**Redundant power module for PoE network switches**

**Who and why**
- Small network sites lose phones, cameras and access points when a switch's built-in supply fails.
- They want one mains unit that backs up as many as four switches over their Ethernet cables and takes over by itself.

**Output and connections**
- Four RJ45 power ports to IEEE 802.3bt: 90 W a port, 180 W in all, 52 to 57 V at the port.
- One RJ45 management port without power.
- IEC 60320 C14 mains inlet, 100 to 240 V, 50/60 Hz.
- M4 earthing point. All cables at the rear.
- Rear provision for a later DC outlet: opening 14 x 14 mm, M3 fixings 25 mm apart, closed for now.
- Fourteen indications at the front: power, management link, four links, four port states, four steps of load.

**Fit**
- Stands on a desk or slides into our two-bay carrier, which closes off its underside and sides.
- Body 172 x 43 mm; front 196 x 52 mm, level with the body's underside; each ±0.5 mm.
- Carrier threads: M3 x 0.5, 183 ±0.5 mm apart, 22 mm above the shelf.
- At most 300 mm deep without cables, and 1.7 kg.
- Swapped from the front by hand, with no tools or loose parts.

**Loads and environment**
- 100 N pull at either front fixing, 50 N pull at the mains inlet, 100 N hand load on top.
- 0 to 50 °C indoors, continuous duty. Cooling air leaves at most 20 K warmer at full load.

**Standards**
- IEC 62368-1: 5 mm creepage from mains to output, no vent passes a 12 mm finger, earth path 0.1 ohm or less.
- IEC 61000-3-2 harmonics.

**Business**
- 3,000 a year.
- Factory cost 90 euros; tooling at most 15,000 euros.

The designer's answer:

**What 180 W means in a 43 mm body**

Two switches at full demand set the output: 2 x 90 = 180 W. I choose 54 V, inside the 52 to 57 V window, so the output carries 180 / 54 = 3.3 A. I budget 204 W from the mains, which leaves 24 W as heat.

Above 75 W the harmonics standard sets limits, so a boost stage comes first to shape the input current, and holds about 390 V. For the isolating stage I compare a flyback with a resonant half bridge. A flyback at about 88% would lose 180 / 0.88 - 180 = 25 W alone, more than my budget for the whole unit. The half bridge wins, with an ER35 transformer lying flat.

Can the case shed 24 W without a fan? In the carrier only the top and the ends are free. Even at the full 300 mm of depth that is about 0.069 m². At 10 W/m²K the skin runs 24 / (10 x 0.069) = 35 K over the air, or 85 °C on a hot day, with the parts hotter still. So it needs a fan. With 1 mm sheet, 41 mm is left between floor and cover, which rules out a 60 mm fan and just takes a 40 mm one, with 0.5 mm above and below. For a 15 K rise in 50 °C air the flow is 24 / (1.09 x 1,007 x 15) = 1.46 l/s, or 5.2 m³/h. A 40 x 20 mm fan moves 15 m³/h in free air, so one is enough if the path stays open.

**Fan, converter, ports: one line from front to rear**

The cables fix the ports at the rear. The fan sits at the front and blows over the converter first, where most of the heat is, then over the control board and out through the rear wall. With the boards the other way round, five gigabit ports would need leads past the mains converter.

One board for everything would save a harness. But the Ethernet chip and port feed want four copper layers, and the converter needs only two heavy ones. A single board would be 148 x 211.5 mm, 313 cm² of four-layer material. Split, only 116 x 98 mm, 114 cm², has four layers. The cost aim decides for two boards: the converter at 148 x 108 mm, and the control board behind it with a 5.5 mm gap.

The control board stops 40 mm short of the left side wall. The mains leads run forward from the inlet in that lane, and the earth lead has its own M4 stud there. The fan and lamp leads run along the right side in two clips.

On the converter, mains parts are on the left and the output on the right, with the transformer across the border. I lay out 6 mm between their copper, against the 5 mm required. Screw heads under the board come within 1.3 mm of the earthed floor, so a 0.5 mm flame-retardant polycarbonate sheet lies there and turns up beside the mains side.

**Keeping the power parts cool**

The bridge, boost switch and boost diode lose 3 + 3 + 1 = 7 W on one extruded aluminium sink, 76 mm long, whose fins run with the air. Twelve fin faces of 14 x 76 mm give 0.0128 m². At 20 W/m²K the sink runs 27 K over the air. A thermostat on it trips at 100 °C. A smaller sink takes the two output diodes, 3 W together, and a third cools the 2.5 W Ethernet chip. All three are sawn from extrusions and drilled.

**A case from one blank**

At 3,000 a year I put press tools for the case at some 40,000 euros, well over the tooling limit. Turret punching and a press brake need no special tools, so the case is folded DC01 sheet, zinc plated and powder coated outside.

Thickness is squeezed from both sides. The case has about 0.12 m² of sheet, or 0.94 kg at 1.0 mm. At 1.5 mm the unit would gain 0.47 kg and reach 1.98 kg, over the limit. From below, the hand load decides. The cover spans 152 mm between the side flanges; taking a strip as wide as the span, 100 N gives 100 x 152 / 4 = 3,800 N·mm on 152 x 1² / 6 = 25.3 mm³, or 150 MPa. At 0.8 mm it would be 234 MPa, over the 200 MPa or so at which this steel yields. I take 1.0 mm throughout.

Floor, sides, rear wall and the wide front plate are one blank. A separate front plate would need a welding fixture to hold it square, and a joint in the earth path. The price is that the plate's ears are cut from the sides' material, so each side starts 2.6 mm behind the plate up to 19.5 mm height. Above that, a tab on each side is spot welded to the plate, because the carrier screws pull on the ears outside the body. Similar tabs tie the sides to the rear wall.

The plate runs on 9 mm above the cover, so it can't fold a ledge for it. The cover brings two tabs down behind the plate instead. Two screws go through the plate into them and four more go in from above, countersunk so that the body still slides. One millimetre of sheet holds only two turns of M3, so the threads are in extruded collars 2.1 mm long.

**Letting go of the carrier**

The carrier offers only M3 threads. Loose screws need a tool and get lost; a latch has nothing to catch. I buy captive, spring-ejected panel screws with 10 mm knobs that flare into the 1 mm plate. Undone, the tip is flush with the plate's back. Driven, it stands out 3.5 mm, seven turns of thread. Each floats 0.4 mm sideways, which covers the carrier's tolerance. The knobs are also the grips.

**Fourteen lamps**

The LEDs sit on a small board behind the plate. Single light pipes would mean 14 x 3,000 = 42,000 insertions a year, so I mould all fourteen in clear polycarbonate on one web. It is the only mould that I have to pay for. A polycarbonate film over the plate carries the lamp windows and hides the board's two standoffs.

**Order of assembly**

The conveyor needs free edges to carry the control board and the lamp board, so each is soldered with 5 mm panel rails on two edges, which are cut off afterwards. On the control board they are the side edges, because the jacks overhang the rear one by 2 mm; on the lamp board they are the long ones. For the placing machine the control board has three fiducials on its rails and two beside the Ethernet chip, at the corners without push pins.

Standoffs, stud and earth nut are clinched into the welded chassis before coating. Then come panel screws, film, blanking plate, earthing blade, earth lead, light pipes, lamp board and fan. The control board goes down about 7 mm ahead of its place and slides back, so that its jacks enter the rear wall. That is more than the 5.5 mm between the boards, so it goes in before the converter. Inlet, clips, insulating sheet, converter, harnesses and cover follow.

**Check against the brief**

- Backing up as many as four switches, taking over by itself: not shown. 180 W feeds two at 90 W or four at 45 W; the firmware must share it out, and the take-over be tried with real switches.
- Output of 90 W a port and 180 W in all: designed for, to be tested. Port voltage: I estimate 52.5 V at 90 W, close to the 52 V floor; to be tested. If the tolerance of the 54 V takes that 0.5 V, the setting must go up.
- Input range and harmonics: to be tested.
- Four power ports, management port, C14 inlet and M4 point, all at the rear: met. DC provision: met, 14 x 14 mm with M3 threads 25 mm apart. Fourteen indications: the windows and light pipes are there, the signals await the firmware.
- Carrier fit: within ±0.5 mm on nominal sizes, with 0.36 mm left for the folds. That they keep to it isn't shown; the first chassis must be measured. With 0.07 mm of coating a side, the body is 172.14 x 43.14 mm and the front 196.14 x 52.14 mm; the screws are 183 mm apart at 22 mm.
- Depth: met at 264.5 mm of the 300 mm allowed, from an undone knob 14.5 mm ahead to the earthing blade 10 mm behind.
- Mass: met at 1.51 kg, against 1.7 kg.
- Swap by hand, nothing loose: met at the front; the cables are unplugged at the rear. A lead screwed to the M4 earthing point would need a screwdriver, so a 6.3 mm push-on blade lies under that screw, and a lead with a matching receptacle pulls off by hand.
- 100 N at a front fixing: I estimate 0.07 mm of movement, but a few square millimetres at a spot weld's edge pass 200 MPa. This stays open: more welds or a larger tab must bring the stress below that. To be tested.
- 50 N at the inlet: estimated 120 MPa in the rear wall; to be tested.
- 100 N on top: about 2.8 mm of sag by the same strip, with 5.4 mm free over the tallest converter part. At the front edge the cover comes to rest on the fan frame after 0.5 mm. To be tested.
- Air rise and 0 to 50 °C: 15 K if the fan moves 5.2 m³/h through the full case; to be tested. Continuous duty: the life of fan and capacitors at 50 °C is still to be worked out.
- Creepage: 6 mm by the layout, to be measured on the first boards. Finger of 12 mm: met; the rear holes are 4.8 mm square and the grille slots 3.7 mm wide at most. Earth path: to be tested, with the earthing blade included.
- Cost and tooling: not costed. Punched sheet, a small four-layer board and a single mould serve them, but before release a priced parts list with labour must show 90 euros, and toolmakers' offers 15,000 euros at most.

Some weak points remain open. The jacks sit latch down and the case has no feet, which would not fit the bay, so on a desk the rear must be lifted to release a plug. In the carrier it can't be, so I must ask the buyer whether the shelf ends short of the plugs. If it doesn't, jacks with the latch up must replace these. The boost stage's regulation and its overvoltage stop share one divider, because the controller has one pin for both. That I can't accept, and it is a safety need missed: if the divider fails, nothing limits the voltage and a capacitor can burst. Before release a separate stop with its own divider must shut the boost stage down, and be shown to do so with the first divider failed. After an overvoltage the unit stays off until the cord is pulled. I still have to work out the stop's trip level, above the boost stage's overshoot and below the capacitor's rating, its latch, and its place on the converter board. The model doesn't have this stop. The boost stage and port feed rest on hand sums that bench trials must confirm, and the firmware is still to be written. The Ethernet chip's and port controller's pins and the chip's straps must be checked against data sheets before boards are ordered.

design.py (build123d, millimetres) builds the pieces and their assembly, and ends with product, the parts list, where each made piece names the folder of its shop programs. Its other words: bodies: what moves as one, the first standing still; joins: how the copies of a body hold; joints: a tree, each at 0 in the pose drawn; stops: copies that meet at the end of a range; cables: drawn only; order: each copy with the way it comes from, and how far; show: about six seconds of the product at work; set: formed after fitting; yearly: how many are made in a year; spec: the ratings, loads, sizes and flows of such a product; tools: tool points with their payload. Part 1 of 2:

FILE: design.py
"""PoE redundant power supply module: 180 W from the mains to four RJ45 ports."""
import math

from build123d import *


# Case. The front plate's face is y = 0.
T, BEND_R = 1, 0.5
BEND = T + BEND_R
WIDTH, DEPTH, HEIGHT = 172, 240, 43
WALL_H = HEIGHT - T
PLATE_W, PLATE_H, CORNER_R = 196, 52, 1
SEAM = 0.2
FLANGE, REAR_FLANGE = 10, 4
LIP_X = WIDTH / 2 - FLANGE - 0.5  # where the rear flange and the cover's tabs end
RELIEF_W, RELIEF_D, CORNER_RELIEF = 2, 2, 2.3
SIDE_RELIEF = REAR_FLANGE + 0.3  # the side bends stop short of the rear flange, for the brake's punch
NOTCH_X, NOTCH_W, NOTCH_H = 86, 3, 2.2
EAR_GAP_Y, EAR_GAP_Z = 3.6, 19.5  # the ears are cut out of the sides' blank
CORNER_TAB_TOP, REAR_TAB_FOOT = 39.5, 29.5  # the sides' end tabs, spot welded to front plate and rear wall
TAB_W, TAB_H = 14, 10
COVER_SCREWS = [(x, y) for y in (74.5, 230) for x in (-80, 80)]
FRONT_SCREWS = [(-69, 38.4), (69, 38.4)]
M3, M3_PITCH, COLLAR_H = 3, 0.5, 1.1
CSK_HEAD, CSK_HOLE = 5, 3.6

# Fan and grille
FAN_X, FAN_Z = -16, HEIGHT / 2
FAN_S, FAN_T, FAN_PITCH, FAN_HOLE, FAN_FLANGE = 40, 20, 32, 3.5, 3.5  # standard 40 mm fan
FAN_BORE, FAN_HUB, FAN_STRUT, FAN_WIRE, FAN_LEAD = 37.4, 22, 2.5, 1, 32
FAN_SCREWS = [(FAN_X + s * FAN_PITCH / 2, FAN_Z + s * FAN_PITCH / 2) for s in (-1, 1)]
FAN_SCREW_D, FAN_SCREW_HEAD, FAN_SCREW_HOLE = 4, 5.6, 4.2
GRILLE = [(10, 13.2, 6), (14.5, 18.2, 8)]  # inner radius, outer radius, slots; the outer ring keeps clear of the floor bend
SPOKE = 1.3

# Lamps: x, z, the window's width and height (no height: round), colour
LAMP_Z = [12.6 + 4.3 * row for row in range(4)]
STATE_X, LINK_X, POE_X, BUDGET_X = 23.8, 31.8, 39.8, 47.8
LAMPS = [(STATE_X, LAMP_Z[0], 1.6, None, "green"), (STATE_X, LAMP_Z[1], 2, None, "green"),
         *[(x, z, 1.8, 1.8, "green") for x in (LINK_X, POE_X) for z in LAMP_Z],
         *[(BUDGET_X, z, 0.9 + 0.2 * row, 2.5, colour) for row, (z, colour) in enumerate(zip(LAMP_Z, ("green", "green", "amber", "red")))]]
LAMP_HOLE, PIPE_D, PIPE_L, PIPE_WEB, PIPE_PLAY = 3.2, 2.6, 4.8, 1.2, 0.2
FILM_T, FILM_MARGIN = 0.25, 1
FILM_SCREW_HOLE, FILM_GRILLE, FILM_FERRULE = 6.2, 37.6, 11

# Captive M3 panel screws; heights are from the plate's face
THUMBS = [(-91.5, 22), (91.5, 22)]
KNOB_D, KNOB_FOOT, KNOB_TOP, KNOB_CHAMFER, SLOT_W, SLOT_D = 10, 8.4, 14.5, 0.8, 1.2, 0.8
FERRULE_D, FERRULE_H, FERRULE_EDGE, SLEEVE_D = 10, 2.5, 0.6, 7.4
STROKE, FLOAT, SLEEVE_TOP = 3.5, 0.4, 9.8
KNOB_BORE, KNOB_FLOOR = SLEEVE_D + 2 * FLOAT, SLEEVE_TOP + STROKE
SHANK_D, FLARE, FERRULE_BORE = 6.4, 0.6, 5.5
LIP_D, LIP_FOOT, LIP_TOP, RING_H = M3 + 2 * FLOAT, 5.2, 5.8, 0.6

# Rear wall
VENT, VENT_PITCH, VENT_GRID, VENT_AT = 4.8, 8, (11, 2), (5, 30.5)
INLET_AT, INLET_CUT = (-57.5, 26), (27.5, 20)  # IEC 60320 C14, snap-in
INLET_FLOOR, INLET_BACK, INLET_TAB = 14, 16, 8
INLET_PINS = [(-7, -2, 12), (7, -2, 12), (0, 2, 15)]  # live, neutral, earth: place and length
BLANK_AT, BLANK_SIZE, BLANK_PITCH = (66.5, 26), (34, 20), 25
BLANK_SCREWS = [(BLANK_AT[0] + s * BLANK_PITCH / 2, BLANK_AT[1]) for s in (-1, 1)]
DC_OPENING = 14
EARTH_AT, EARTH_HOLE = (79.5, 8.2), 5.4
BLADE_W, BLADE_OFF, BLADE_L = 6.3, 9, 10  # the earthing blade's width, its tongue's distance from the screw, and its reach behind the wall
JACK_PITCH, JACK_H, JACK_L, JACK_PROUD, SHIELD_T = 13.97, 13.6, 21, 0.5, 0.25  # RJ45, IEC 60603-7
JACK_CATCH, JACK_STOP, JACK_CONTACT = 2, 10.5, 4  # behind the mouth: the latch's catch, the plug's stop and the contacts' tips, IEC 60603-7
MGMT_JACK, POE_JACK = (34, 16, 1), (-6.3, 59.2, 4)  # x, width, ports
JACK_PLAY, JACK_RELIEF = 0.55, 0.85
FINGER_W, FINGER_PITCH = 1.5, 7  # the shields' spring fingers bear on the openings' bare upper edges

# Boards, each about its own middle
PCB_T, PCB_HOLE, PCB_CORNER = 1.6, 3.2, 2
STANDOFF_D, STANDOFF_H, SHORT_STANDOFF_H = 4.2, 6, 5
CONVERTER_AT, CONVERTER_SIZE = (0, 81, STANDOFF_H), (148, 108)
CONVERTER_HOLES = [*[(x, y) for y in (-49.5, 49.5) for x in (-69.5, 69.5)], (0, -49.5), (-44, 6), (50, 3)]
MAINS_PLUG, DC_OUT = (-55, 47), (53.5, 15.5)
SINK_H, SINK_SPINE, SINK_FIN, SINK_FINS, FIN_ROOT = 28, 6, 1.5, 6, 1
SINK_SCREW_Z, SINK_TAP, SINK_DRILL, TAP_DRILL = 19.3, 8, 9.5, 2.5
SINKS = [(-18, -14, 0), (60, -16, 180)]  # the middle of the flat face, and its turn; the first has its fins in the fan's jet
SINK_SIZES, SINK_FEET = [(76, 20), (58, 14)], [(0, 34), (-9, 26)]
LEG_T, LEG_PITCH, LEG_OFF, STAGGER = 0.5, 5.08, 3.8, 4  # the legs are formed away from the sink, the drain leg further, for creepage
# body: width, height, thickness, thickness under the screw, screw above the foot; legs: width, shoulder's width and length, board hole
GBU, TO220 = ((22, 18.5, 3.5, 3.5, 14.5), (1.15, 2.1, 2.3, 1.6)), ((10.2, 15.8, 4.6, 2.7, 12.5), (0.8, 1.4, 3.3, 1.2))
BRIDGE_PINS, DIODE_PINS = ([(LEG_OFF, LEG_PITCH * (n - (count - 1) / 2)) for n in range(count)] for count in (4, 2))
SWITCH_PINS = [DIODE_PINS[0], (LEG_OFF + STAGGER, 0), DIODE_PINS[1]]
# sink, place along it, package, legs: bridge, boost switch, boost diode, thermostat, two output diodes
POWER_PARTS = [(0, -27, GBU, BRIDGE_PINS), (0, -9, TO220, SWITCH_PINS), (0, 9, TO220, DIODE_PINS), (0, 27, TO220, DIODE_PINS),
               (1, 0, TO220, DIODE_PINS), (1, 18, TO220, DIODE_PINS)]
TRANSFORMER_AT, TRANSFORMER_BASE, TRANSFORMER_ROWS = (30, -32), (44, 42, 3), 35
CORE, COIL_D, COIL_L = (41.4, 35, 11.3), 25, 28  # a pair of ER35/20/11 cores, lying
BOOST_CHOKE_AT, BOOST_CHOKE = (-1.5, -29.5), (28, 14)  # diameter, thickness
FILTER_CHOKE_AT, FILTER_CHOKE = (-59, 2), (21, 10)
INSULATOR_T, INSULATOR_W, INSULATOR_L, INSULATOR_H, INSULATOR_R, INSULATOR_HOLE = 0.5, 151, 112, 32, 0.5, 5.5
CONTROL_AT, CONTROL_SIZE = (13, 189.5, SHORT_STANDOFF_H), (116, 98)
CONTROL_HOLES = [(-54, -44.5), (53.5, -44.5), (-54, 33), (35, 33)]
DC_IN, FAN_PLUG, LAMP_PLUG = (38, -43), (53, -31), (53, -15)
CHIP_AT, CHIP_S, CHIP_H = (-19.5, -5.5), 14, 1.2
CHIP_SINK_W, CHIP_SINK_L, CHIP_SINK_H, CHIP_SINK_BASE, CHIP_SINK_FIN, CHIP_SINK_FINS = 36, 28, 28, 3, 1.5, 5
PUSH_PINS = [(s * 1.5 * (CHIP_SINK_W - CHIP_SINK_FIN) / (CHIP_SINK_FINS - 1), -s * 11) for s in (-1, 1)]  # between the outer fins
INDICATOR_AT, INDICATOR_SIZE = (45, 19), (70, 28)
INDICATOR_HOLES = [(-30, 0), (12, 0)]
INDICATOR_PLUG = (31, 0)
STUD_AT, STUD_D, WASHER_T, LUG_T = (-62, 185), 4, 0.8, 0.75
SEMS_D, SEMS_T = 6, 1.3  # the captive washers of the sink screws
CLIP_Y, CLIP_Z, CLIP_S, CLIP_BORE = (30, 135), 22, 12, 6.5

CONVERTER_POSTS = [(CONVERTER_AT[0] + x, CONVERTER_AT[1] + y) for x, y in CONVERTER_HOLES]
CONTROL_POSTS = [(CONTROL_AT[0] + x, CONTROL_AT[1] + y) for x, y in CONTROL_HOLES]
PUSH_PIN_HOLES = [(CHIP_AT[0] + x, CHIP_AT[1] + y) for x, y in PUSH_PINS]
INDICATOR_POSTS = [(INDICATOR_AT[0] + x, INDICATOR_AT[1] + z) for x, z in INDICATOR_HOLES]
JACK_Z = SHORT_STANDOFF_H + PCB_T
UP = (Align.CENTER, Align.CENTER, Align.MIN)
DOWN = (Align.CENTER, Align.CENTER, Align.MAX)


def front(x, z, out=0):
    """A place on the front plate, its z pointing out of the case."""
    return Location((x, -out, z), (90, 0, 0))


def rear(x, z, out=0):
    """A place on the rear wall, its z pointing out of the case."""
    return Location((x, DEPTH + out, z), (-90, 0, 0))


def on_sink(sink, along, out=0, up=0):
    """A place by a heat sink's flat face, in the converter's coordinates."""
    x, y, turn = SINKS[sink]
    return Location((x, y, PCB_T), (0, 0, turn)) * Pos(out, along, up)


def grille_slot(inner, outer, count):
    """One slot between two spokes, centred on the y axis."""
    with BuildSketch() as slot:
        Circle(outer)
        Circle(inner, mode=Mode.SUBTRACT)
        half = math.pi / count
        apex = SPOKE / 2 / math.sin(half)
        Polygon((0, apex), *[(s * outer * math.tan(half), apex + outer) for s in (1, -1)], align=None, mode=Mode.INTERSECT)
    return slot.sketch


def jack_opening(width):
    """The wall's opening for a jack, with room above and below for the shield's fingers."""
    w, h = width / 2 + JACK_PLAY, JACK_H / 2 + JACK_PLAY
    quarter = [(w, h), (w - 1.5, h), (w - 3, h + JACK_RELIEF)]
    half = quarter + [(-x, y) for x, y in reversed(quarter)]
    return half + [(-x, -y) for x, y in half]


def tapped_collar():
    """An extruded M3 collar under a sheet whose outer face is z = 0."""
    Cylinder((M3 + T) / 2, T + COLLAR_H, align=DOWN)
    Hole(M3 / 2, T + COLLAR_H)  # the punch rounds its mouth, which clears the foot of the screw's cone


def make_chassis():
    with BuildPart() as chassis:
        # floor, front bend, rear wall and its flange
        with BuildSketch(Plane.YZ):
            with Locations((DEPTH / 2, WALL_H / 2)):
                RectangleRounded(DEPTH, WALL_H, BEND)
                RectangleRounded(DEPTH - 2 * T, WALL_H - 2 * T, BEND_R, mode=Mode.SUBTRACT)
            with Locations((0, BEND)):
                Rectangle(DEPTH - REAR_FLANGE, WALL_H, align=Align.MIN, mode=Mode.SUBTRACT)
        extrude(amount=WIDTH / 2 - BEND, both=True)
        with Locations((0, DEPTH, WALL_H)), GridLocations(WIDTH, 0, 2, 1):
            Box(WIDTH - 2 * LIP_X, 2 * REAR_FLANGE, 2 * BEND, mode=Mode.SUBTRACT)
        # sides, with the flanges that take the cover
        with BuildSketch(Plane.XZ.offset(-T - SEAM)):
            with Locations((0, WALL_H / 2)):
                RectangleRounded(WIDTH, WALL_H, BEND)
                RectangleRounded(WIDTH - 2 * T, WALL_H - 2 * T, BEND_R, mode=Mode.SUBTRACT)
                Rectangle(WIDTH - 2 * FLANGE, WALL_H, mode=Mode.SUBTRACT)
            Rectangle(WIDTH - 2 * BEND, 2 * BEND, mode=Mode.SUBTRACT)
        extrude(amount=-(DEPTH - 2 * (T + SEAM)))
        with GridLocations(WIDTH, 0, 2, 1):
            Box(2 * BEND, 2 * EAR_GAP_Y, 2 * EAR_GAP_Z, mode=Mode.SUBTRACT)
        # a tab at each end of each side
        with Locations((0, DEPTH, REAR_TAB_FOOT - RELIEF_W), (0, 0, EAR_GAP_Z)), GridLocations(WIDTH, 0, 2, 1):
            Box(2 * FLANGE, 2 * (T + BEND), HEIGHT, align=UP, mode=Mode.SUBTRACT)
        for y, foot in (0, EAR_GAP_Z), (DEPTH, REAR_TAB_FOOT):
            with BuildSketch(Plane.XY.offset(foot)):
                with Locations((0, DEPTH / 2)):
                    RectangleRounded(WIDTH, DEPTH - 2 * T, BEND)
                    RectangleRounded(WIDTH - 2 * T, DEPTH - 4 * T, BEND_R, mode=Mode.SUBTRACT)
                    Rectangle(WIDTH - 2 * FLANGE, DEPTH, mode=Mode.SUBTRACT)
                with Locations((0, y)):
                    Rectangle(WIDTH, 2 * (T + BEND), mode=Mode.INTERSECT)
            extrude(amount=CORNER_TAB_TOP - foot)
        # front plate
        with BuildSketch(Plane.XZ):
            RectangleRounded(PLATE_W, PLATE_H, CORNER_R, align=(Align.CENTER, Align.MIN))
            Rectangle(2 * NOTCH_X, 2 * BEND, mode=Mode.SUBTRACT)
            with GridLocations(2 * NOTCH_X, 0, 2, 1):
                SlotOverall(2 * NOTCH_H, NOTCH_W, rotation=90, mode=Mode.SUBTRACT)
            with Locations((FAN_X, FAN_Z)):
                for inner, outer, count in GRILLE:
                    slot = grille_slot(inner, outer, count)
                    with PolarLocations(0, count, 180 / count):
                        add(slot, mode=Mode.SUBTRACT)
            with Locations(*[lamp[:2] for lamp in LAMPS]):
                Circle(LAMP_HOLE / 2, mode=Mode.SUBTRACT)
            with Locations(*INDICATOR_POSTS):
                Circle(STANDOFF_D / 2, mode=Mode.SUBTRACT)
        extrude(amount=-T)
        with Locations(*[front(*p) for p in FRONT_SCREWS]):
            CounterSinkHole(CSK_HOLE / 2, CSK_HEAD / 2, T, 90)
        with Locations(*[front(*p) for p in FAN_SCREWS]):
            CounterSinkHole(FAN_SCREW_HOLE / 2, FAN_SCREW_HEAD / 2, T, 90)
        with Locations(*[front(*p, -T) * Rot(X=180) for p in THUMBS]):
            CounterSinkHole(SHANK_D / 2, SHANK_D / 2 + FLARE, T, 90)
        # rear wall: its corners close the ends of the sides
        with BuildSketch(Plane.XZ.offset(-DEPTH)):
            with Locations((-WIDTH / 2, BEND), (LIP_X, BEND)):
                Rectangle(WIDTH / 2 - LIP_X, WALL_H - BEND, align=Align.MIN)
        extrude(amount=T)
        with Locations(*[(s * WIDTH / 2, DEPTH, 0) for s in (-1, 1)]):
            Box(2 * CORNER_RELIEF, 2 * SIDE_RELIEF, 2 * CORNER_RELIEF, mode=Mode.SUBTRACT)
        with BuildSketch(Plane.XZ.offset(-DEPTH)):
            with Locations(*[(s * (LIP_X + RELIEF_W / 2), WALL_H) for s in (-1, 1)]):
                SlotOverall(2 * RELIEF_D, RELIEF_W, rotation=90)
            with Locations(VENT_AT), GridLocations(VENT_PITCH, VENT_PITCH, *VENT_GRID):
                Rectangle(VENT, VENT)
            for x, width, _ in (MGMT_JACK, POE_JACK):
                with Locations((x, JACK_Z + JACK_H / 2)):
                    Polygon(*jack_opening(width), align=None)
            with Locations(INLET_AT):
                RectangleRounded(*INLET_CUT, CORNER_R)
            with Locations(BLANK_AT):
                Rectangle(DC_OPENING, DC_OPENING)
            with Locations(EARTH_AT):
                Circle(EARTH_HOLE / 2)
        extrude(amount=T, mode=Mode.SUBTRACT)
        with Locations(*[rear(*p) for p in BLANK_SCREWS], *[Pos(*p, WALL_H) for p in COVER_SCREWS]):
            tapped_collar()
        # holes in the floor for the clinched standoffs and the earth stud
        with BuildSketch():
            with Locations(*CONVERTER_POSTS, *CONTROL_POSTS):
                Circle(STANDOFF_D / 2)
            with Locations(STUD_AT):
                Circle(STUD_D / 2)
        extrude(amount=T, mode=Mode.SUBTRACT)
    return chassis.part


def make_cover():
    tabs = [s * (LIP_X - TAB_W / 2) for s in (-1, 1)]
    with BuildPart() as cover:
        with BuildSketch():
            with Locations((0, T + SEAM)):
                Rectangle(WIDTH, DEPTH - T - SEAM, align=(Align.CENTER, Align.MIN))
            with Locations(*[(x, T) for x in tabs]):
                Rectangle(TAB_W + RELIEF_W, 2 * BEND, mode=Mode.SUBTRACT)
                with GridLocations(TAB_W + RELIEF_W, 0, 2, 1):
                    SlotOverall(2 * RELIEF_D, RELIEF_W, rotation=90, mode=Mode.SUBTRACT)
        extrude(amount=T)
        with BuildSketch(*[Plane.YZ.offset(x) for x in tabs]):
            with Locations((T + BEND, -BEND_R)):
                Circle(BEND)
                Circle(BEND_R, mode=Mode.SUBTRACT)
                Rectangle(BEND, BEND, align=(Align.MAX, Align.MIN), mode=Mode.INTERSECT)
            with Locations((T, T - TAB_H)):
                Rectangle(T, TAB_H - BEND, align=Align.MIN)
        extrude(amount=TAB_W / 2, both=True)
        with Locations(*[front(x, z - WALL_H, -T) for x, z in FRONT_SCREWS]):
            tapped_collar()
        with Locations(*[(x, y, T) for x, y in COVER_SCREWS]):
            CounterSinkHole(CSK_HOLE / 2, CSK_HEAD / 2, T, 90)
    return cover.part


def make_blanking_plate():
    with BuildPart() as plate:
        with BuildSketch():
            RectangleRounded(*BLANK_SIZE, CORNER_R)
        extrude(amount=T)
        with Locations((0, 0, T)), GridLocations(BLANK_PITCH, 0, 2, 1):
            CounterSinkHole(CSK_HOLE / 2, CSK_HEAD / 2, T, 90)
    return plate.part


def make_overlay():
    with BuildPart() as overlay:
        with BuildSketch():
            with Locations((0, PLATE_H / 2)):
                RectangleRounded(PLATE_W - 2 * FILM_MARGIN, PLATE_H - 2 * FILM_MARGIN, CORNER_R)
            with Locations(*[(s * NOTCH_X, NOTCH_H - NOTCH_W / 2) for s in (-1, 1)]):
                Circle(NOTCH_W / 2 + FILM_MARGIN / 2, mode=Mode.SUBTRACT)
            with GridLocations(PLATE_W, 0, 2, 1), Locations((0, THUMBS[1][1])):
                SlotCenterToCenter(PLATE_W - 2 * THUMBS[1][0], FILM_FERRULE, mode=Mode.SUBTRACT)
            with Locations((FAN_X, FAN_Z)):
                Circle(FILM_GRILLE / 2, mode=Mode.SUBTRACT)
                SlotCenterToCenter(math.dist(*FAN_SCREWS), FILM_SCREW_HOLE, rotation=45, mode=Mode.SUBTRACT)
            with Locations(*FRONT_SCREWS):
                Circle(FILM_SCREW_HOLE / 2, mode=Mode.SUBTRACT)
            for x, z, w, h, _ in LAMPS:
                with Locations((x, z)):
                    Rectangle(w, h, mode=Mode.SUBTRACT) if h else Circle(w / 2, mode=Mode.SUBTRACT)
        extrude(amount=FILM_T)
    return overlay.part


def make_light_pipes():
    """Fourteen pipes on a web behind the plate; two sleeves stop short of the indicator board, so that its screws clamp on steel."""
    lamps = [lamp[:2] for lamp in LAMPS]
    bore, sleeve = STANDOFF_D / 2 + PIPE_PLAY, STANDOFF_H - T - PIPE_PLAY
    with BuildPart() as pipes:
        with BuildSketch(Plane.XY.offset(-T)):
            with Locations(((STATE_X + BUDGET_X) / 2, INDICATOR_AT[1])):
                RectangleRounded(BUDGET_X - STATE_X + 6, LAMP_Z[-1] - LAMP_Z[0] + 6, 2)
            with Locations((Vector(INDICATOR_POSTS[0]) + Vector(INDICATOR_POSTS[1])) / 2):
                SlotCenterToCenter(math.dist(*INDICATOR_POSTS), STANDOFF_D + 4.5)
        extrude(amount=-PIPE_WEB)
        with BuildSketch(Plane.XY.offset(-T)), Locations(*lamps):
            Circle(PIPE_D / 2)
        extrude(amount=T)
        with Locations(*[(x, z, -T - PIPE_WEB) for x, z in lamps]):
            Cone(PIPE_D / 2 - 0.1, PIPE_D / 2, PIPE_L - T - PIPE_WEB, align=DOWN)
        with Locations(*[(x, z, -T) for x, z in INDICATOR_POSTS]):
            Cone(bore + 1.2, bore + 1.3, sleeve, align=DOWN)
        roots = pipes.faces().filter_by(Plane.XY).filter_by_position(Axis.Z, -T - PIPE_WEB - 0.1, -T - 0.1)[0].inner_wires()
        fillet(roots.edges(), PIPE_WEB / 4)
        with Locations(*[(x, z, -T) for x, z in INDICATOR_POSTS]):
            Cone(bore, bore + 0.1, sleeve, align=DOWN, mode=Mode.SUBTRACT)
    return pipes.part


def turned(*profile):
    """A solid of revolution about z, from (radius, z) points."""
    with BuildPart() as part:
        with BuildSketch(Plane.XZ):
            Polygon(*profile, align=None)
        revolve(axis=Axis.Z)
    return part.part


def tube(outer, bore, height):
    with BuildPart() as part:
        with BuildSketch():
            Circle(outer / 2)
            Circle(bore / 2, mode=Mode.SUBTRACT)
        extrude(amount=height)
    return part.part

def make_insulator():
    """It lies under the converter and stands up beside its mains side."""
    with BuildPart() as sheet:
        with BuildSketch(Plane.XZ):
            with Locations((INSULATOR_W / 2, INSULATOR_H)):
                RectangleRounded(2 * INSULATOR_W, 2 * INSULATOR_H, INSULATOR_R + INSULATOR_T)
                RectangleRounded(2 * (INSULATOR_W - INSULATOR_T), 2 * (INSULATOR_H - INSULATOR_T), INSULATOR_R, mode=Mode.SUBTRACT)
            Rectangle(INSULATOR_W, 2 * INSULATOR_H, mode=Mode.INTERSECT)
        extrude(amount=INSULATOR_L / 2, both=True)
        with Locations(*CONVERTER_HOLES):
            Hole(INSULATOR_HOLE / 2)
    return sheet.part

def comb(width, height, base, fin, count):
    """A heat sink's section: it stands on y = 0, fins up."""
    with BuildSketch() as section:
        Rectangle(width, height, align=(Align.CENTER, Align.MIN))
        pitch = (width - fin) / (count - 1)
        with Locations((0, base + height)), GridLocations(pitch, 0, count - 1, 1):
            RectangleRounded(pitch - fin, 2 * height, FIN_ROOT, mode=Mode.SUBTRACT)
    return section.sketch


SINK_SECTIONS = [comb(SINK_H, width, SINK_SPINE, SINK_FIN, SINK_FINS) for _, width in SINK_SIZES]
CHIP_SINK_SECTION = comb(CHIP_SINK_W, CHIP_SINK_H, CHIP_SINK_BASE, CHIP_SINK_FIN, CHIP_SINK_FINS)


def make_heat_sink(n=0):
    """The flat face is x = 0; the power parts are screwed to it."""
    with BuildPart() as sink:
        with BuildSketch(Plane.XZ), Locations(Location((0, SINK_H / 2), 90)):
            add(SINK_SECTIONS[n])
        extrude(amount=SINK_SIZES[n][0] / 2, both=True)
        with Locations(Plane.YZ), Locations(*[(along, SINK_SCREW_Z) for on, along, _, _ in POWER_PARTS if on == n]):
            Hole(M3 / 2)
        with Locations(*[(-SINK_SPINE / 2, y) for y in SINK_FEET[n]]):
            Cylinder(M3 / 2, SINK_TAP, align=UP, mode=Mode.SUBTRACT)
            Cylinder(TAP_DRILL / 2, SINK_DRILL, align=UP, mode=Mode.SUBTRACT)
    return sink.part


def make_output_sink():
    return make_heat_sink(1)


def make_chip_sink():
    with BuildPart() as sink:
        with BuildSketch(Plane.XZ):
            add(CHIP_SINK_SECTION)
        extrude(amount=CHIP_SINK_L / 2, both=True)
        with Locations(*PUSH_PINS):
            Hole(PCB_HOLE / 2)
    return sink.part


def bare_board(size, holes):
    with BuildPart() as board:
        with BuildSketch():
            RectangleRounded(*size, PCB_CORNER)
            with Locations(*holes):
                Circle(PCB_HOLE / 2, mode=Mode.SUBTRACT)
        extrude(amount=PCB_T)
    return board.part


SINK_SCREWS = [tuple(on_sink(sink, y, -SINK_SPINE / 2).position)[:2] for sink in (0, 1) for y in SINK_FEET[sink]]


def make_converter_board():
    with BuildPart() as board:
        add(bare_board(CONVERTER_SIZE, CONVERTER_HOLES + SINK_SCREWS))
        for sink, along, (_, legs), pins in POWER_PARTS:
            with Locations(*[on_sink(sink, along + y, x) for x, y in pins]):
                Hole(legs[-1] / 2)
    return board.part


def make_control_board():
    return bare_board(CONTROL_SIZE, CONTROL_HOLES + PUSH_PIN_HOLES)


def make_indicator_board():
    return bare_board(INDICATOR_SIZE, INDICATOR_HOLES)


# Bought parts. Transformer, chokes and jacks are drawn without their solder pins


def make_ferrule():
    """Its tail is flared into the plate's countersink; the spring that ejects the screw is left out"""
    bore, shank = FERRULE_BORE / 2, SHANK_D / 2
    return turned((bore, FLARE - T), (bore + FLARE, -T), (shank + FLARE, -T), (shank, FLARE - T), (shank, 0), (FERRULE_D / 2, 0),
                  (FERRULE_D / 2, FERRULE_H - FERRULE_EDGE), (FERRULE_D / 2 - FERRULE_EDGE, FERRULE_H), (SLEEVE_D / 2, FERRULE_H), (SLEEVE_D / 2, SLEEVE_TOP),
                  (bore, SLEEVE_TOP), (bore, LIP_TOP), (LIP_D / 2, LIP_TOP), (LIP_D / 2, LIP_FOOT), (bore, LIP_FOOT))


def make_thumbscrew():
    with BuildPart() as screw:
        with BuildSketch(Plane.XY.offset(KNOB_FOOT)):
            Circle(KNOB_D / 2)
        extrude(amount=KNOB_TOP - KNOB_FOOT)
        chamfer(screw.edges().sort_by(Axis.Z)[-1], KNOB_CHAMFER)
        with Locations((0, 0, KNOB_FLOOR)):
            Cylinder(KNOB_BORE / 2, KNOB_FLOOR - KNOB_FOOT, align=DOWN, mode=Mode.SUBTRACT)
            Cylinder(M3 / 2, KNOB_FLOOR + T, align=DOWN)
        chamfer(screw.edges().sort_by(Axis.Z)[0], 0.3)
        with Locations((0, 0, LIP_FOOT)):
            Cylinder(FERRULE_BORE / 2 - FLOAT, RING_H, align=DOWN)  # the ring that keeps it captive
        with Locations((0, 0, KNOB_TOP)):
            Box(KNOB_D, SLOT_W, SLOT_D, align=DOWN, mode=Mode.SUBTRACT)
    return screw.part


def power_package(package, pins):
    """An insulated package on its formed legs, its back on x = 0."""
    (width, height, thick, tab, screw), (leg, shoulder, shoulder_l, _) = package
    foot, root = SINK_SCREW_Z - screw, thick / 2
    with BuildPart() as part:
        with Locations((0, 0, foot)):
            Box(tab, width, height, align=(Align.MIN, Align.CENTER, Align.MIN))
            Box(thick, width, 9, align=(Align.MIN, Align.CENTER, Align.MIN))
        for x, y in pins:
            with Locations((root, y, foot)):
                Box(LEG_T + 0.1, shoulder, shoulder_l, align=DOWN)
            with BuildSketch(Plane.XZ.offset(-y)):
                with BuildLine():
                    Polyline((root, foot), (root, foot - shoulder_l), (x, 1), (x, -PCB_T - 0.8))
                    offset(amount=LEG_T / 2)
                make_face()
            extrude(amount=leg / 2, both=True)
        with Locations(Plane.YZ), Locations((0, SINK_SCREW_Z)):
            Hole(PCB_HOLE / 2)
    return part.part


def make_transformer():
    with BuildPart() as transformer:
        Box(*TRANSFORMER_BASE, align=UP)
        with GridLocations(TRANSFORMER_ROWS, 0, 2, 1):
            Box(5, CORE[1] - 2, COIL_D / 2, align=UP)  # the bobbin's pin rails
        with Locations((0, 0, TRANSFORMER_BASE[2] + COIL_D / 2 - 0.5)):
            Box(*CORE)
            Cylinder(COIL_D / 2, COIL_L, rotation=(0, 90, 0))
    return transformer.part


def toroid(diameter, thick):
    """A wound ring that stands on its pin base, its axis along y."""
    with BuildPart() as choke:
        with Locations((0, 0, 1 + diameter / 2)):
            Cylinder(diameter / 2, thick - 2, rotation=(90, 0, 0))
            Cylinder(diameter / 6, thick, rotation=(90, 0, 0), mode=Mode.SUBTRACT)
        fillet(choke.edges().filter_by(GeomType.CIRCLE), diameter / 8)
        Box(0.9 * diameter, thick, 2, align=UP)
        Box(0.8 * diameter, thick, 0.6, align=UP, mode=Mode.SUBTRACT)  # two feet hold it off its pads
    return choke.part


def make_switch_chip():
    with BuildPart() as chip:
        Box(CHIP_S, CHIP_S, CHIP_H, align=UP)
        with PolarLocations(0, 2, angular_range=180):
            Box(CHIP_S + 2, CHIP_S - 1.4, 0.2, align=UP)  # the rows of leads
    return chip.part


def make_push_pin():
    """From the board's upper face: barb, shank, the spring as a plain sleeve, and head."""
    seat = CHIP_H + CHIP_SINK_BASE
    with BuildPart() as pin:
        add(turned((0, -PCB_T - 2.5), (1, -PCB_T - 2.5), (2, -PCB_T), (1.5, -PCB_T), (1.5, seat), (2.4, seat), (2.4, seat + 6), (2.8, seat + 6), (2.8, seat + 7.5), (0, seat + 7.5)))
        with Locations((0, 0, seat - 1)):
            Box(1.2, 5, 10, align=DOWN, mode=Mode.SUBTRACT)  # the slit that lets the barb close
    return pin.part


def jack_housing(width, ports):
    """The mouths face +y from y = 0, latches down."""
    with BuildPart() as housing:
        with Locations((0, -JACK_L / 2)):
            Box(width - 2 * SHIELD_T, JACK_L - 2 * SHIELD_T, JACK_H - SHIELD_T, align=UP)
        with GridLocations(JACK_PITCH, 0, ports, 1):
            for w, foot, top, start in (11.9, 4.3, 11.2, 0), (6.3, 2.7, 4.3, 0), (4.1, 1, 2.7, 0), (6.3, 1, 2.7, JACK_CATCH):
                with Locations((0, -start, foot)):
                    Box(w, JACK_STOP - start, top - foot, align=(Align.CENTER, Align.MAX, Align.MIN), mode=Mode.SUBTRACT)
            with Locations((0, -(JACK_CONTACT + JACK_STOP) / 2, 11.2)), GridLocations(1.02, 0, 8, 1):
                Box(0.45, JACK_STOP - JACK_CONTACT, 0.2, align=DOWN)  # contacts
    return housing.part


def jack_shield(width, ports):
    with BuildPart() as shield:
        with Locations((0, -JACK_L / 2)):
            Box(width, JACK_L, JACK_H, align=UP)
            Box(width - 2 * SHIELD_T, JACK_L - 2 * SHIELD_T, JACK_H - SHIELD_T, align=UP, mode=Mode.SUBTRACT)
        with GridLocations(JACK_PITCH, 0, ports, 1):
            for w, foot in (12.1, 4), (7.4, 1.5), (5, 0):
                with Locations((0, 0, foot)):
                    Box(w, 1, 11.4 - foot, align=UP, mode=Mode.SUBTRACT)
        reach, rise = JACK_PROUD + T, JACK_PLAY + JACK_RELIEF
        with BuildSketch(*[Plane.YZ.offset(FINGER_PITCH * (n + 0.5)) for n in range(-ports, ports)]), Locations((0, JACK_H)):
            Polygon((0, 0), (-reach, rise), (-2 * reach, 1.5 * rise), (-2 * reach, 1.5 * rise - SHIELD_T), (-reach, rise - SHIELD_T), (0, -SHIELD_T), align=None)
        extrude(amount=FINGER_W / 2, both=True)
    return shield.part


def make_inlet():
    with BuildPart() as inlet:
        with BuildSketch():
            RectangleRounded(31, 24, 1.5)
        extrude(amount=3)
        with BuildSketch():
            RectangleRounded(INLET_CUT[0] - 0.4, INLET_CUT[1] - 0.4, 2)
        extrude(amount=-INLET_BACK)
        with BuildSketch(Plane.XY.offset(-INLET_FLOOR)) as recess:
            Polygon((-12.2, -8.2), (12.2, -8.2), (12.2, 3.3), (7.3, 8.2), (-7.3, 8.2), (-12.2, 3.3), align=None)
            fillet(recess.vertices().group_by(Axis.Y)[0], 2.5)
        extrude(amount=INLET_FLOOR + 3, mode=Mode.SUBTRACT)
        with BuildSketch(Plane.XZ):  # snaps behind the wall
            for s in (-1, 1):
                Polygon(*[(s * (INLET_CUT[0] / 2 + x), -T - z) for x, z in ((-0.5, 0.05), (0.6, 0.05), (-0.5, 7))][::s], align=None)
        extrude(amount=4, both=True)
        add(make_inlet_pins(), mode=Mode.SUBTRACT)
    return inlet.part


def make_inlet_pins():
    with BuildPart() as pins:
        for x, y, length in INLET_PINS:
            with Locations((x, y, -INLET_FLOOR)):
                Box(2, 4, length, align=UP)
                Box(0.8, 6.3, INLET_BACK - INLET_FLOOR + INLET_TAB, align=DOWN)
    return pins.part


def make_fan_frame():
    """The outlet is z = 0; the leads leave at +x."""
    with BuildPart() as frame:
        with BuildSketch(Plane.XY, Plane.XY.offset(FAN_T - FAN_FLANGE)):
            RectangleRounded(FAN_S, FAN_S, 3.4)
            with GridLocations(FAN_PITCH, FAN_PITCH, 2, 2):
                Circle(FAN_HOLE / 2, mode=Mode.SUBTRACT)
        extrude(amount=FAN_FLANGE)
        Cylinder(FAN_S / 2 - 0.2, FAN_T, align=UP)
        Cylinder(FAN_BORE / 2, FAN_T, align=UP, mode=Mode.SUBTRACT)
        Cylinder(FAN_HUB / 2, FAN_STRUT, align=UP)
        with PolarLocations((FAN_HUB + FAN_BORE) / 4, 3):
            Box((FAN_BORE - FAN_HUB) / 2 + 1, 3.8, FAN_STRUT, align=UP)
        add(make_fan_leads(), mode=Mode.SUBTRACT)
    return frame.part


def make_fan_rotor():
    low, high, tip = FAN_STRUT + 0.4, FAN_T - 0.5, FAN_BORE / 2 - 0.6
    with BuildPart() as blade:
        for r, lean in (FAN_HUB / 2 - 0.6, 62), (tip + 2, 48):
            c, s = math.cos(math.radians(lean)), math.sin(math.radians(lean))
            with BuildSketch(Plane((r, 0, (low + high) / 2), (0, c, s), (1, 0, 0))):
                Rectangle((high - low - 2) / s, 0.8)
        loft()
        Cylinder(tip, FAN_T, align=UP, mode=Mode.INTERSECT)
    with BuildPart() as rotor:
        with Locations((0, 0, low)):
            Cylinder(FAN_HUB / 2, high - low, align=UP)
        fillet(rotor.edges().group_by(Axis.Z)[-1], 0.9)
        with PolarLocations(0, 7):
            add(blade.part)
    return rotor.part


def make_fan_leads():
    with BuildPart() as leads:
        with BuildSketch(Plane.YZ.offset(FAN_HUB / 2)), Locations((0, FAN_STRUT / 2)), GridLocations(FAN_WIRE + 0.1, 0, 3, 1):
            Circle(FAN_WIRE / 2)
        extrude(amount=FAN_LEAD - FAN_HUB / 2)
    return leads.part


def crossed(blank, top, size):
    """A screw with its cross recess, of that span, sunk from z = top."""
    with BuildPart() as screw:
        add(blank)
        with BuildSketch(Plane.XZ.offset(-size / 10), Plane.YZ.offset(-size / 10)):
            Polygon((-size / 2, top), (-size / 8, top - size / 2), (size / 8, top - size / 2), (size / 2, top), align=None)
        extrude(amount=size / 5, mode=Mode.SUBTRACT)
    return screw.part


def countersunk_screw(d, length, head):
    r = d / 2
    return crossed(turned((0, -length), (r - 0.3, -length), (r, 0.3 - length), (r, r - head / 2), (head / 2, 0), (0, 0)), 0, 2.8)


def pan_screw(d, length, head, height):
    r = d / 2
    return crossed(turned((0, -length), (r - 0.35, -length), (r, 0.35 - length), (r, 0), (head / 2, 0), (head / 2, 0.45 * height),
                          (0.43 * head, 0.8 * height), (0.3 * head, height), (0, height)), height, d)


def make_sink_screw():
    """Its spring washer keeps the packages pressed on their thermal paste as they warm and cool."""
    with BuildPart() as screw:
        add(Pos(0, 0, SEMS_T) * pan_screw(M3, 8, 5.6, 2.4))
        Cylinder(SEMS_D / 2, SEMS_T, align=UP)
    return screw.part


def make_cable_clip():
    """A pad with an open ring; the leads run along y."""
    with BuildPart() as clip:
        with BuildSketch(Plane.XZ), Locations((0, 1 + CLIP_BORE / 2)):
            Circle(CLIP_BORE / 2 + 0.8)
            Circle(CLIP_BORE / 2, mode=Mode.SUBTRACT)
            Rectangle(CLIP_BORE, 1, align=(Align.MIN, Align.CENTER), mode=Mode.SUBTRACT)
        extrude(amount=2, both=True)
        Box(CLIP_S, CLIP_S, 0.9, align=UP)
    return clip.part


def make_clinch_nut():
    return turned((2, -0.9), (EARTH_HOLE / 2, -0.9), (EARTH_HOLE / 2, 0), (3.95, 0), (3.95, 2), (2, 2))


def make_stud():
    return turned((0, 0), (STUD_D / 2, 0), (STUD_D / 2, 9.5), (STUD_D / 2 - 0.45, 10), (0, 10))


def make_nut():
    with BuildPart() as nut:
        with BuildSketch():
            RegularPolygon(3.5, 6, major_radius=False)
            Circle(STUD_D / 2, mode=Mode.SUBTRACT)
        extrude(amount=3.2)
    return nut.part


def make_toothed_washer():
    with BuildPart() as washer:
        add(tube(8, 4.3, WASHER_T))
        with PolarLocations(4, 12):
            Box(1.8, 0.7, WASHER_T, align=UP, mode=Mode.SUBTRACT)
    return washer.part


def make_earth_lug():
    """The wire leaves along +y."""
    with BuildPart() as lug:
        with BuildSketch():
            Circle(4)
            Rectangle(2.8, 7, align=(Align.CENTER, Align.MIN))
            Circle(2.15, mode=Mode.SUBTRACT)
        extrude(amount=LUG_T)
        with Locations(Location((0, 6.2, 1.65), (-90, 0, 0))):
            add(tube(3.3, 1.8, 4.8))
    return lug.part


def make_earthing_blade():
    """It lies under the earthing screw; its tongue stands out to the rear and takes a push-on receptacle."""
    with BuildPart() as blade:
        with BuildSketch(Plane.XZ):
            with Locations((0, BLADE_L)):
                RectangleRounded(2 * BLADE_OFF, 2 * BLADE_L, BEND)
                RectangleRounded(2 * (BLADE_OFF - WASHER_T), 2 * (BLADE_L - WASHER_T), BEND - WASHER_T, mode=Mode.SUBTRACT)
            Rectangle(BLADE_OFF, BLADE_L, align=(Align.MAX, Align.MIN), mode=Mode.INTERSECT)
        extrude(amount=BLADE_W / 2, both=True)
        Cylinder(4.5, WASHER_T, align=UP)
        Cylinder(2.15, WASHER_T, align=UP, mode=Mode.SUBTRACT)
    return blade.part


converter = Location(CONVERTER_AT)
control = Location(CONTROL_AT)
indicator = front(*INDICATOR_AT, -STANDOFF_H - PCB_T)
fan = front(FAN_X, FAN_Z, -T - FAN_T)
inlet = rear(*INLET_AT)
mgmt_jack, poe_jack = (Pos(x, DEPTH + JACK_PROUD, JACK_Z) for x, _, _ in (MGMT_JACK, POE_JACK))

if __name__ == "__main__":
    case_screw, board_screw, sink_screw = countersunk_screw(M3, 6, CSK_HEAD), pan_screw(M3, 6, 5.6, 2.4), make_sink_screw()
    standoff, short_standoff = tube(STANDOFF_D, M3, STANDOFF_H), tube(STANDOFF_D, M3, SHORT_STANDOFF_H)
    power = [converter * on_sink(sink, along) * power_package(package, pins) for sink, along, package, pins in POWER_PARTS]
    assembly = Compound(children=[
        Location() * make_chassis(),  # Chassis-1
        Pos(0, 0, WALL_H) * make_cover(),  # Cover-1
        rear(*BLANK_AT) * make_blanking_plate(),  # Blanking plate-1
        front(0, 0) * make_overlay(),  # Overlay-1
        front(0, 0) * make_light_pipes(),  # Light pipes-1
        *[front(*p) * make_ferrule() for p in THUMBS],  # Ferrule
        *[front(*p) * Rot(Z=90) * make_thumbscrew() for p in THUMBS],  # Thumbscrew
        Pos(*CONVERTER_AT[:2], T) * make_insulator(),  # Insulator-1
        converter * make_converter_board(),  # Converter board-1
        converter * on_sink(0, 0) * make_heat_sink(),  # Heat sink-1
        converter * on_sink(1, 0) * make_output_sink(),  # Output sink-1
        power[0],  # Bridge rectifier-1
        power[1],  # Boost switch-1
        power[2],  # Boost diode-1
        power[3],  # Thermostat-1
        *[diode for diode in power[4:]],  # Output diode
        converter * Pos(*TRANSFORMER_AT, PCB_T) * make_transformer(),  # Transformer-1
        converter * Pos(*BOOST_CHOKE_AT, PCB_T) * Rot(Z=90) * toroid(*BOOST_CHOKE),  # Boost choke-1
        converter * Pos(*FILTER_CHOKE_AT, PCB_T) * toroid(*FILTER_CHOKE),  # Filter choke-1
        *[converter * Pos(*p) * Rot(X=180) * sink_screw for p in SINK_SCREWS],  # Sink screw
        *[converter * on_sink(sink, along, body[3], SINK_SCREW_Z) * Rot(Y=90) * sink_screw for sink, along, (body, _), _ in POWER_PARTS],  # Sink screw
        control * make_control_board(),  # Control board-1
        control * Pos(*CHIP_AT, PCB_T) * make_switch_chip(),  # Ethernet chip-1
        control * Pos(*CHIP_AT, PCB_T + CHIP_H) * make_chip_sink(),  # Chip sink-1
        *[control * Pos(*p, PCB_T) * make_push_pin() for p in PUSH_PIN_HOLES],  # Push pin
        mgmt_jack * jack_housing(*MGMT_JACK[1:]),  # Management jack-1
        mgmt_jack * jack_shield(*MGMT_JACK[1:]),  # Management jack shield-1
        poe_jack * jack_housing(*POE_JACK[1:]),  # PoE jack-1
        poe_jack * jack_shield(*POE_JACK[1:]),  # PoE jack shield-1
        indicator * make_indicator_board(),  # Indicator board-1
        fan * make_fan_frame(),  # Fan frame-1
        fan * make_fan_rotor(),  # Fan rotor-1
        fan * make_fan_leads(),  # Fan leads-1
        *[front(*p) * countersunk_screw(FAN_SCREW_D, 8, FAN_SCREW_HEAD) for p in FAN_SCREWS],  # Fan screw
        *[Location((WIDTH / 2 - T, y, CLIP_Z), (0, -90, 0)) * make_cable_clip() for y in CLIP_Y],  # Cable clip
        inlet * make_inlet(),  # Inlet-1
        inlet * make_inlet_pins(),  # Inlet pins-1
        *[Pos(*p) * standoff for p in CONVERTER_POSTS],  # Standoff
        *[front(*p) * Rot(X=180) * standoff for p in INDICATOR_POSTS],  # Standoff
        *[Pos(*p) * short_standoff for p in CONTROL_POSTS],  # Short standoff
        *[converter * Pos(*p, PCB_T) * board_screw for p in CONVERTER_HOLES],  # Board screw
        *[control * Pos(*p, PCB_T) * board_screw for p in CONTROL_HOLES],  # Board screw
        *[indicator * Pos(*p) * Rot(X=180) * board_screw for p in INDICATOR_HOLES],  # Board screw
        *[Pos(*p, HEIGHT) * case_screw for p in COVER_SCREWS],  # Case screw
        *[front(*p) * case_screw for p in FRONT_SCREWS],  # Case screw
        *[rear(*p, T) * case_screw for p in BLANK_SCREWS],  # Case screw
        rear(*EARTH_AT, -T) * Rot(X=180) * make_clinch_nut(),  # Clinch nut-1

        rear(*EARTH_AT) * make_earthing_blade(),  # Earthing blade-1
        rear(*EARTH_AT, WASHER_T) * pan_screw(4, 8, 8, 3.1),  # Earthing screw-1
        Pos(*STUD_AT) * make_stud(),  # Earth stud-1
        Pos(*STUD_AT, T) * make_toothed_washer(),  # Toothed washer-1
        Pos(*STUD_AT, T + WASHER_T) * make_earth_lug(),  # Earth lug-1
        Pos(*STUD_AT, T + WASHER_T + LUG_T) * make_nut(),  # Earth nut-1
    ])


def copies(name, first, last):
    return [f"{name}-{n}" for n in range(first, last + 1)]


def point(place, *xyz):
    return list((place * Pos(*xyz)).position)


def wire(d, colour, *stations):
    return {"d": d, "finish": f"{colour} plastic", "through": [["case", at, way] for at, way in stations]}


def unit(name, material, finish, grams):
    return {"bought": name, "material": material, "finish": finish, "grams": grams}


def thread(d, pitch, start, end):
    return [{"male": True, "d": d, "pitch": pitch, "from": [0, 0, start], "to": [0, 0, end]}]


FAN = "axial fan 40 x 40 x 20, 12 V 1.2 W, 15 m3/h, with tacho lead"
PANEL_SCREW = "captive panel screw M3, flare-in for 1 mm sheet, spring-ejected, slotted knob 10, float 0.4"
INLET = "mains inlet IEC 60320 C14, 250 V 10 A, with snaps for 1 mm sheet"
BLACK = "#2a2a2c paint"
TO_FRONT, TO_REAR, UPWARD, DOWNWARD = [0, -1, 0], [0, 1, 0], [0, 0, 1], [0, 0, -1]
POWER_COPIES = ["Bridge rectifier-1", "Boost switch-1", "Boost diode-1", "Thermostat-1", "Output diode-1", "Output diode-2"]
MAGNETICS = ["Transformer-1", "Boost choke-1", "Filter choke-1"]
JACKS = [["Management jack-1", "Management jack shield-1"], ["PoE jack-1", "PoE jack shield-1"]]

HANDS = {1: "left", 2: "right"}
tabs = [point(inlet, x, y, -INLET_BACK - INLET_TAB) for x, y, _ in INLET_PINS]
DUCT_X = WIDTH / 2 - T - 1 - CLIP_BORE / 2  # low-voltage leads pass the converter's output side in clips

product = {
    "name": "PoE redundant power supply module",
    "yearly": 3000,
    "pieces": {
        "Chassis": {"folder": "chassis", "material": "steel DC01", "finish": BLACK},
        "Cover": {"folder": "cover", "material": "steel DC01", "finish": BLACK},
        "Blanking plate": {"folder": "blanking_plate", "material": "steel DC01", "finish": BLACK},
        "Overlay": {"folder": "overlay", "material": "PC", "finish": "#1c1c1e plastic"},
        "Light pipes": {"folder": "light_pipes", "material": "PC", "finish": "clear"},
        "Insulator": {"folder": "insulator", "material": "PC V0", "finish": "white plastic"},
        "Heat sink": {"folder": "heat_sink", "material": "aluminium 6063-T6", "finish": "aluminium"},
        "Output sink": {"folder": "output_sink", "material": "aluminium 6063-T6", "finish": "aluminium"},
        "Chip sink": {"folder": "chip_sink", "material": "aluminium 6063-T6", "finish": "aluminium"},
        "Converter board": {"folder": "converter_board", "material": "FR4", "finish": "green circuit board"},
        "Control board": {"folder": "control_board", "material": "FR4", "finish": "green circuit board"},
        "Indicator board": {"folder": "indicator_board", "material": "FR4", "finish": "green circuit board"},
        "Ferrule": {**unit(PANEL_SCREW, "steel", "nickel", 2), "set": True},
        "Thumbscrew": unit(PANEL_SCREW, "steel", "nickel", 3),  # it screws into the carrier
        "Bridge rectifier": unit("bridge rectifier GBU6J, 600 V 6 A, loss 3 W", "epoxy", "black plastic", 4),
        "Boost switch": unit("MOSFET 650 V 20 A, insulated TO-220F, loss 3 W", "epoxy", "black plastic", 2),
        "Boost diode": unit("SiC diode C3D06060F, 600 V 6 A, insulated TO-220F, loss 1 W", "epoxy", "black plastic", 2),
        "Thermostat": unit("thermostat 67F100, closes at 100 C, insulated TO-220", "pps", "black plastic", 2),
        "Output diode": unit("fast diode STTH2002DI, 200 V 20 A, insulated TO-220, loss 1.5 W", "epoxy", "black plastic", 2),
        "Transformer": unit("resonant transformer ER35, 36:10:10 turns, 400 uH, leakage 77 uH, reinforced insulation, loss 3 W", "ferrite and copper wire", "yellow tape", 90),
        "Boost choke": unit("toroidal choke 1 mH 4 A, loss 2 W", "powder core and copper wire", "copper", 38),
        "Filter choke": unit("common-mode choke 2 x 3 mH 3.5 A", "ferrite and copper wire", "copper", 12),
        "Ethernet chip": unit("gigabit Ethernet switch chip KSZ9897R, TQFP-128 14 x 14, 2.5 W", "epoxy", "black plastic", 0.7),
        "Push pin": unit("heat sink push pin 3 mm with spring", "PA66 V0", "black plastic", 0.3),
        "Management jack": unit("shielded RJ45 jack", "PBT-GF30 V0", "black plastic", 3),
        "Management jack shield": unit("shielded RJ45 jack", "brass", "nickel", 2),
        "PoE jack": unit("shielded RJ45 jack, four in a row", "PBT-GF30 V0", "black plastic", 12),
        "PoE jack shield": unit("shielded RJ45 jack, four in a row", "brass", "nickel", 6),
        "Fan frame": unit(FAN, "pbt, glass-filled", "black plastic", 16),
        "Fan rotor": unit(FAN, "pbt, glass-filled", "black plastic", 11),
        "Fan leads": unit(FAN, "copper wire in pvc", "red plastic", 0.2),
        "Inlet": unit(INLET, "PA6 V0", "black plastic", 8),
        "Inlet pins": unit(INLET, "brass", "nickel", 3),
        "Fan screw": {**unit("countersunk thread-forming fan screw 4 x 8, cross recess", "steel", "blackened steel", 0.7), "threads": thread(FAN_SCREW_D, -1.4, -0.8, -8)},
        "Case screw": {**unit("countersunk screw M3 x 6, small head 5, cross recess", "steel", "nickel", 0.35), "threads": thread(M3, M3_PITCH, -1, -6)},
        "Board screw": {"bought": "ISO7045 M3x6"},
        "Sink screw": {**unit("pan head screw M3 x 8 with captive spring and plain washers, cross recess", "steel", "zinc steel", 0.9), "threads": thread(M3, M3_PITCH, 0, SEMS_T - 8)},
        "Cable clip": unit("self-adhesive cable clip 6.5 mm", "PA66 V0", "white plastic", 0.3),
        "Standoff": {"bought": "STANDOFF M3x6"},
        "Short standoff": {"bought": "STANDOFF M3x5"},
        "Clinch nut": {"bought": "CLINCH M4"},
        "Earthing blade": unit("push-on blade 6.3 x 0.8 mm, bent up, with hole for M4", "brass", "tin", 0.9),
        "Earthing screw": {"bought": "ISO7045 M4x8", "finish": "nickel"},
        "Earth stud": {"bought": "STUD M4x10"},
        "Toothed washer": unit("toothed lock washer DIN 6797 A 4.3", "spring steel", "zinc steel", 0.2),
        "Earth lug": unit("crimp ring terminal M4, 0.5-1.5 mm2", "copper, tinned", "tin", 0.6),
        "Earth nut": {"bought": "ISO4032 M4"},
    },
    "bodies": {"case": ["Chassis-1"], "rotor": ["Fan rotor-1"],
               **{f"{hand} screw": [f"Thumbscrew-{n}"] for n, hand in HANDS.items()}},
    "joins": [
        # standoffs, stud and nut are clinched before the chassis is coated
        *[[copy, "Chassis-1", "press"] for copy in copies("Standoff", 1, 9) + copies("Short standoff", 1, 4) + ["Clinch nut-1", "Earth stud-1"]],
        *[[f"Ferrule-{n}", "Chassis-1", "stake"] for n in HANDS],
        *[[copy, through, "snap"] for copy in copies("Push pin", 1, 2) for through in ("Chip sink-1", "Control board-1")],
        *[[copy, "Converter board-1", "solder"] for copy in POWER_COPIES + MAGNETICS],
        *[[copy, "Control board-1", "solder"] for copy in ("Ethernet chip-1", JACKS[0][1], JACKS[1][1])],
        *[[copy, "Converter board-1", "glue"] for copy in MAGNETICS[:2]],  # too heavy for their pins alone
        ["Chip sink-1", "Ethernet chip-1", "glue"], ["Overlay-1", "Chassis-1", "glue"], ["Inlet-1", "Chassis-1", "snap"],
        *[[copy, "Chassis-1", "glue"] for copy in ["Insulator-1"] + copies("Cable clip", 1, 2)],
    ],
    "joints": [
        {"name": "fan", "type": "hinge", "on": "case", "moves": "rotor", "at": [FAN_X, T, FAN_Z], "axis": TO_FRONT},
        # in the carrier's M3 holes, turn and slide go together by the pitch
        *[{"name": hand, "type": "turn-slide", "on": "case", "moves": f"{hand} screw", "at": point(front(*THUMBS[n - 1]), 0, 0, 0),
           "axis": TO_REAR, "range": [0, STROKE]} for n, hand in HANDS.items()],
    ],
    "stops": [{"joint": f"{hand}.slide", "at": at, "between": [f"Thumbscrew-{n}", f"Ferrule-{n}"]} for n, hand in HANDS.items() for at in (0, STROKE)],
    "cables": [
        # the leads end in keyed plugs and insulated receptacles, and the grey one has six cores
        *[wire(2.4, colour, (tab, TO_FRONT), (point(converter, MAINS_PLUG[0] + dx, MAINS_PLUG[1], PCB_T + 9), DOWNWARD))
          for colour, tab, dx in (("brown", tabs[0], 3.96), ("blue", tabs[1], -3.96))],
        wire(2.4, "green-yellow", (tabs[2], TO_FRONT), ([STUD_AT[0], STUD_AT[1] + 11, T + WASHER_T + 1.65], TO_FRONT)),
        *[wire(2.4, colour, (point(converter, DC_OUT[0] + dx, DC_OUT[1], PCB_T + 9), UPWARD), (point(control, DC_IN[0] + dx, DC_IN[1], PCB_T + 9), DOWNWARD))
          for colour, dx in (("red", -1.98), ("black", 1.98))],
        *[wire(FAN_WIRE, colour, (point(fan, FAN_LEAD, s * 1.1, FAN_STRUT / 2), [1, 0, 0]), ([DUCT_X - 12, T + FAN_T, CLIP_Z + 2 + 1.1 * s], [1, 0, 0]),
               *[([DUCT_X + 1.1 * s, y, CLIP_Z + 2], TO_REAR) for y in CLIP_Y], (point(control, FAN_PLUG[0], FAN_PLUG[1] + s * 2.5, PCB_T + 6), DOWNWARD))
          for colour, s in (("black", -1), ("red", 0), ("yellow", 1))],
        wire(3.5, "grey", (point(indicator, *INDICATOR_PLUG, -6), TO_REAR), *[([DUCT_X, y, CLIP_Z - 1.2], TO_REAR) for y in CLIP_Y], ([DUCT_X - 2, 158, CLIP_Z + 4], TO_REAR),
             (point(control, *LAMP_PLUG, PCB_T + 6), DOWNWARD)),
    ],
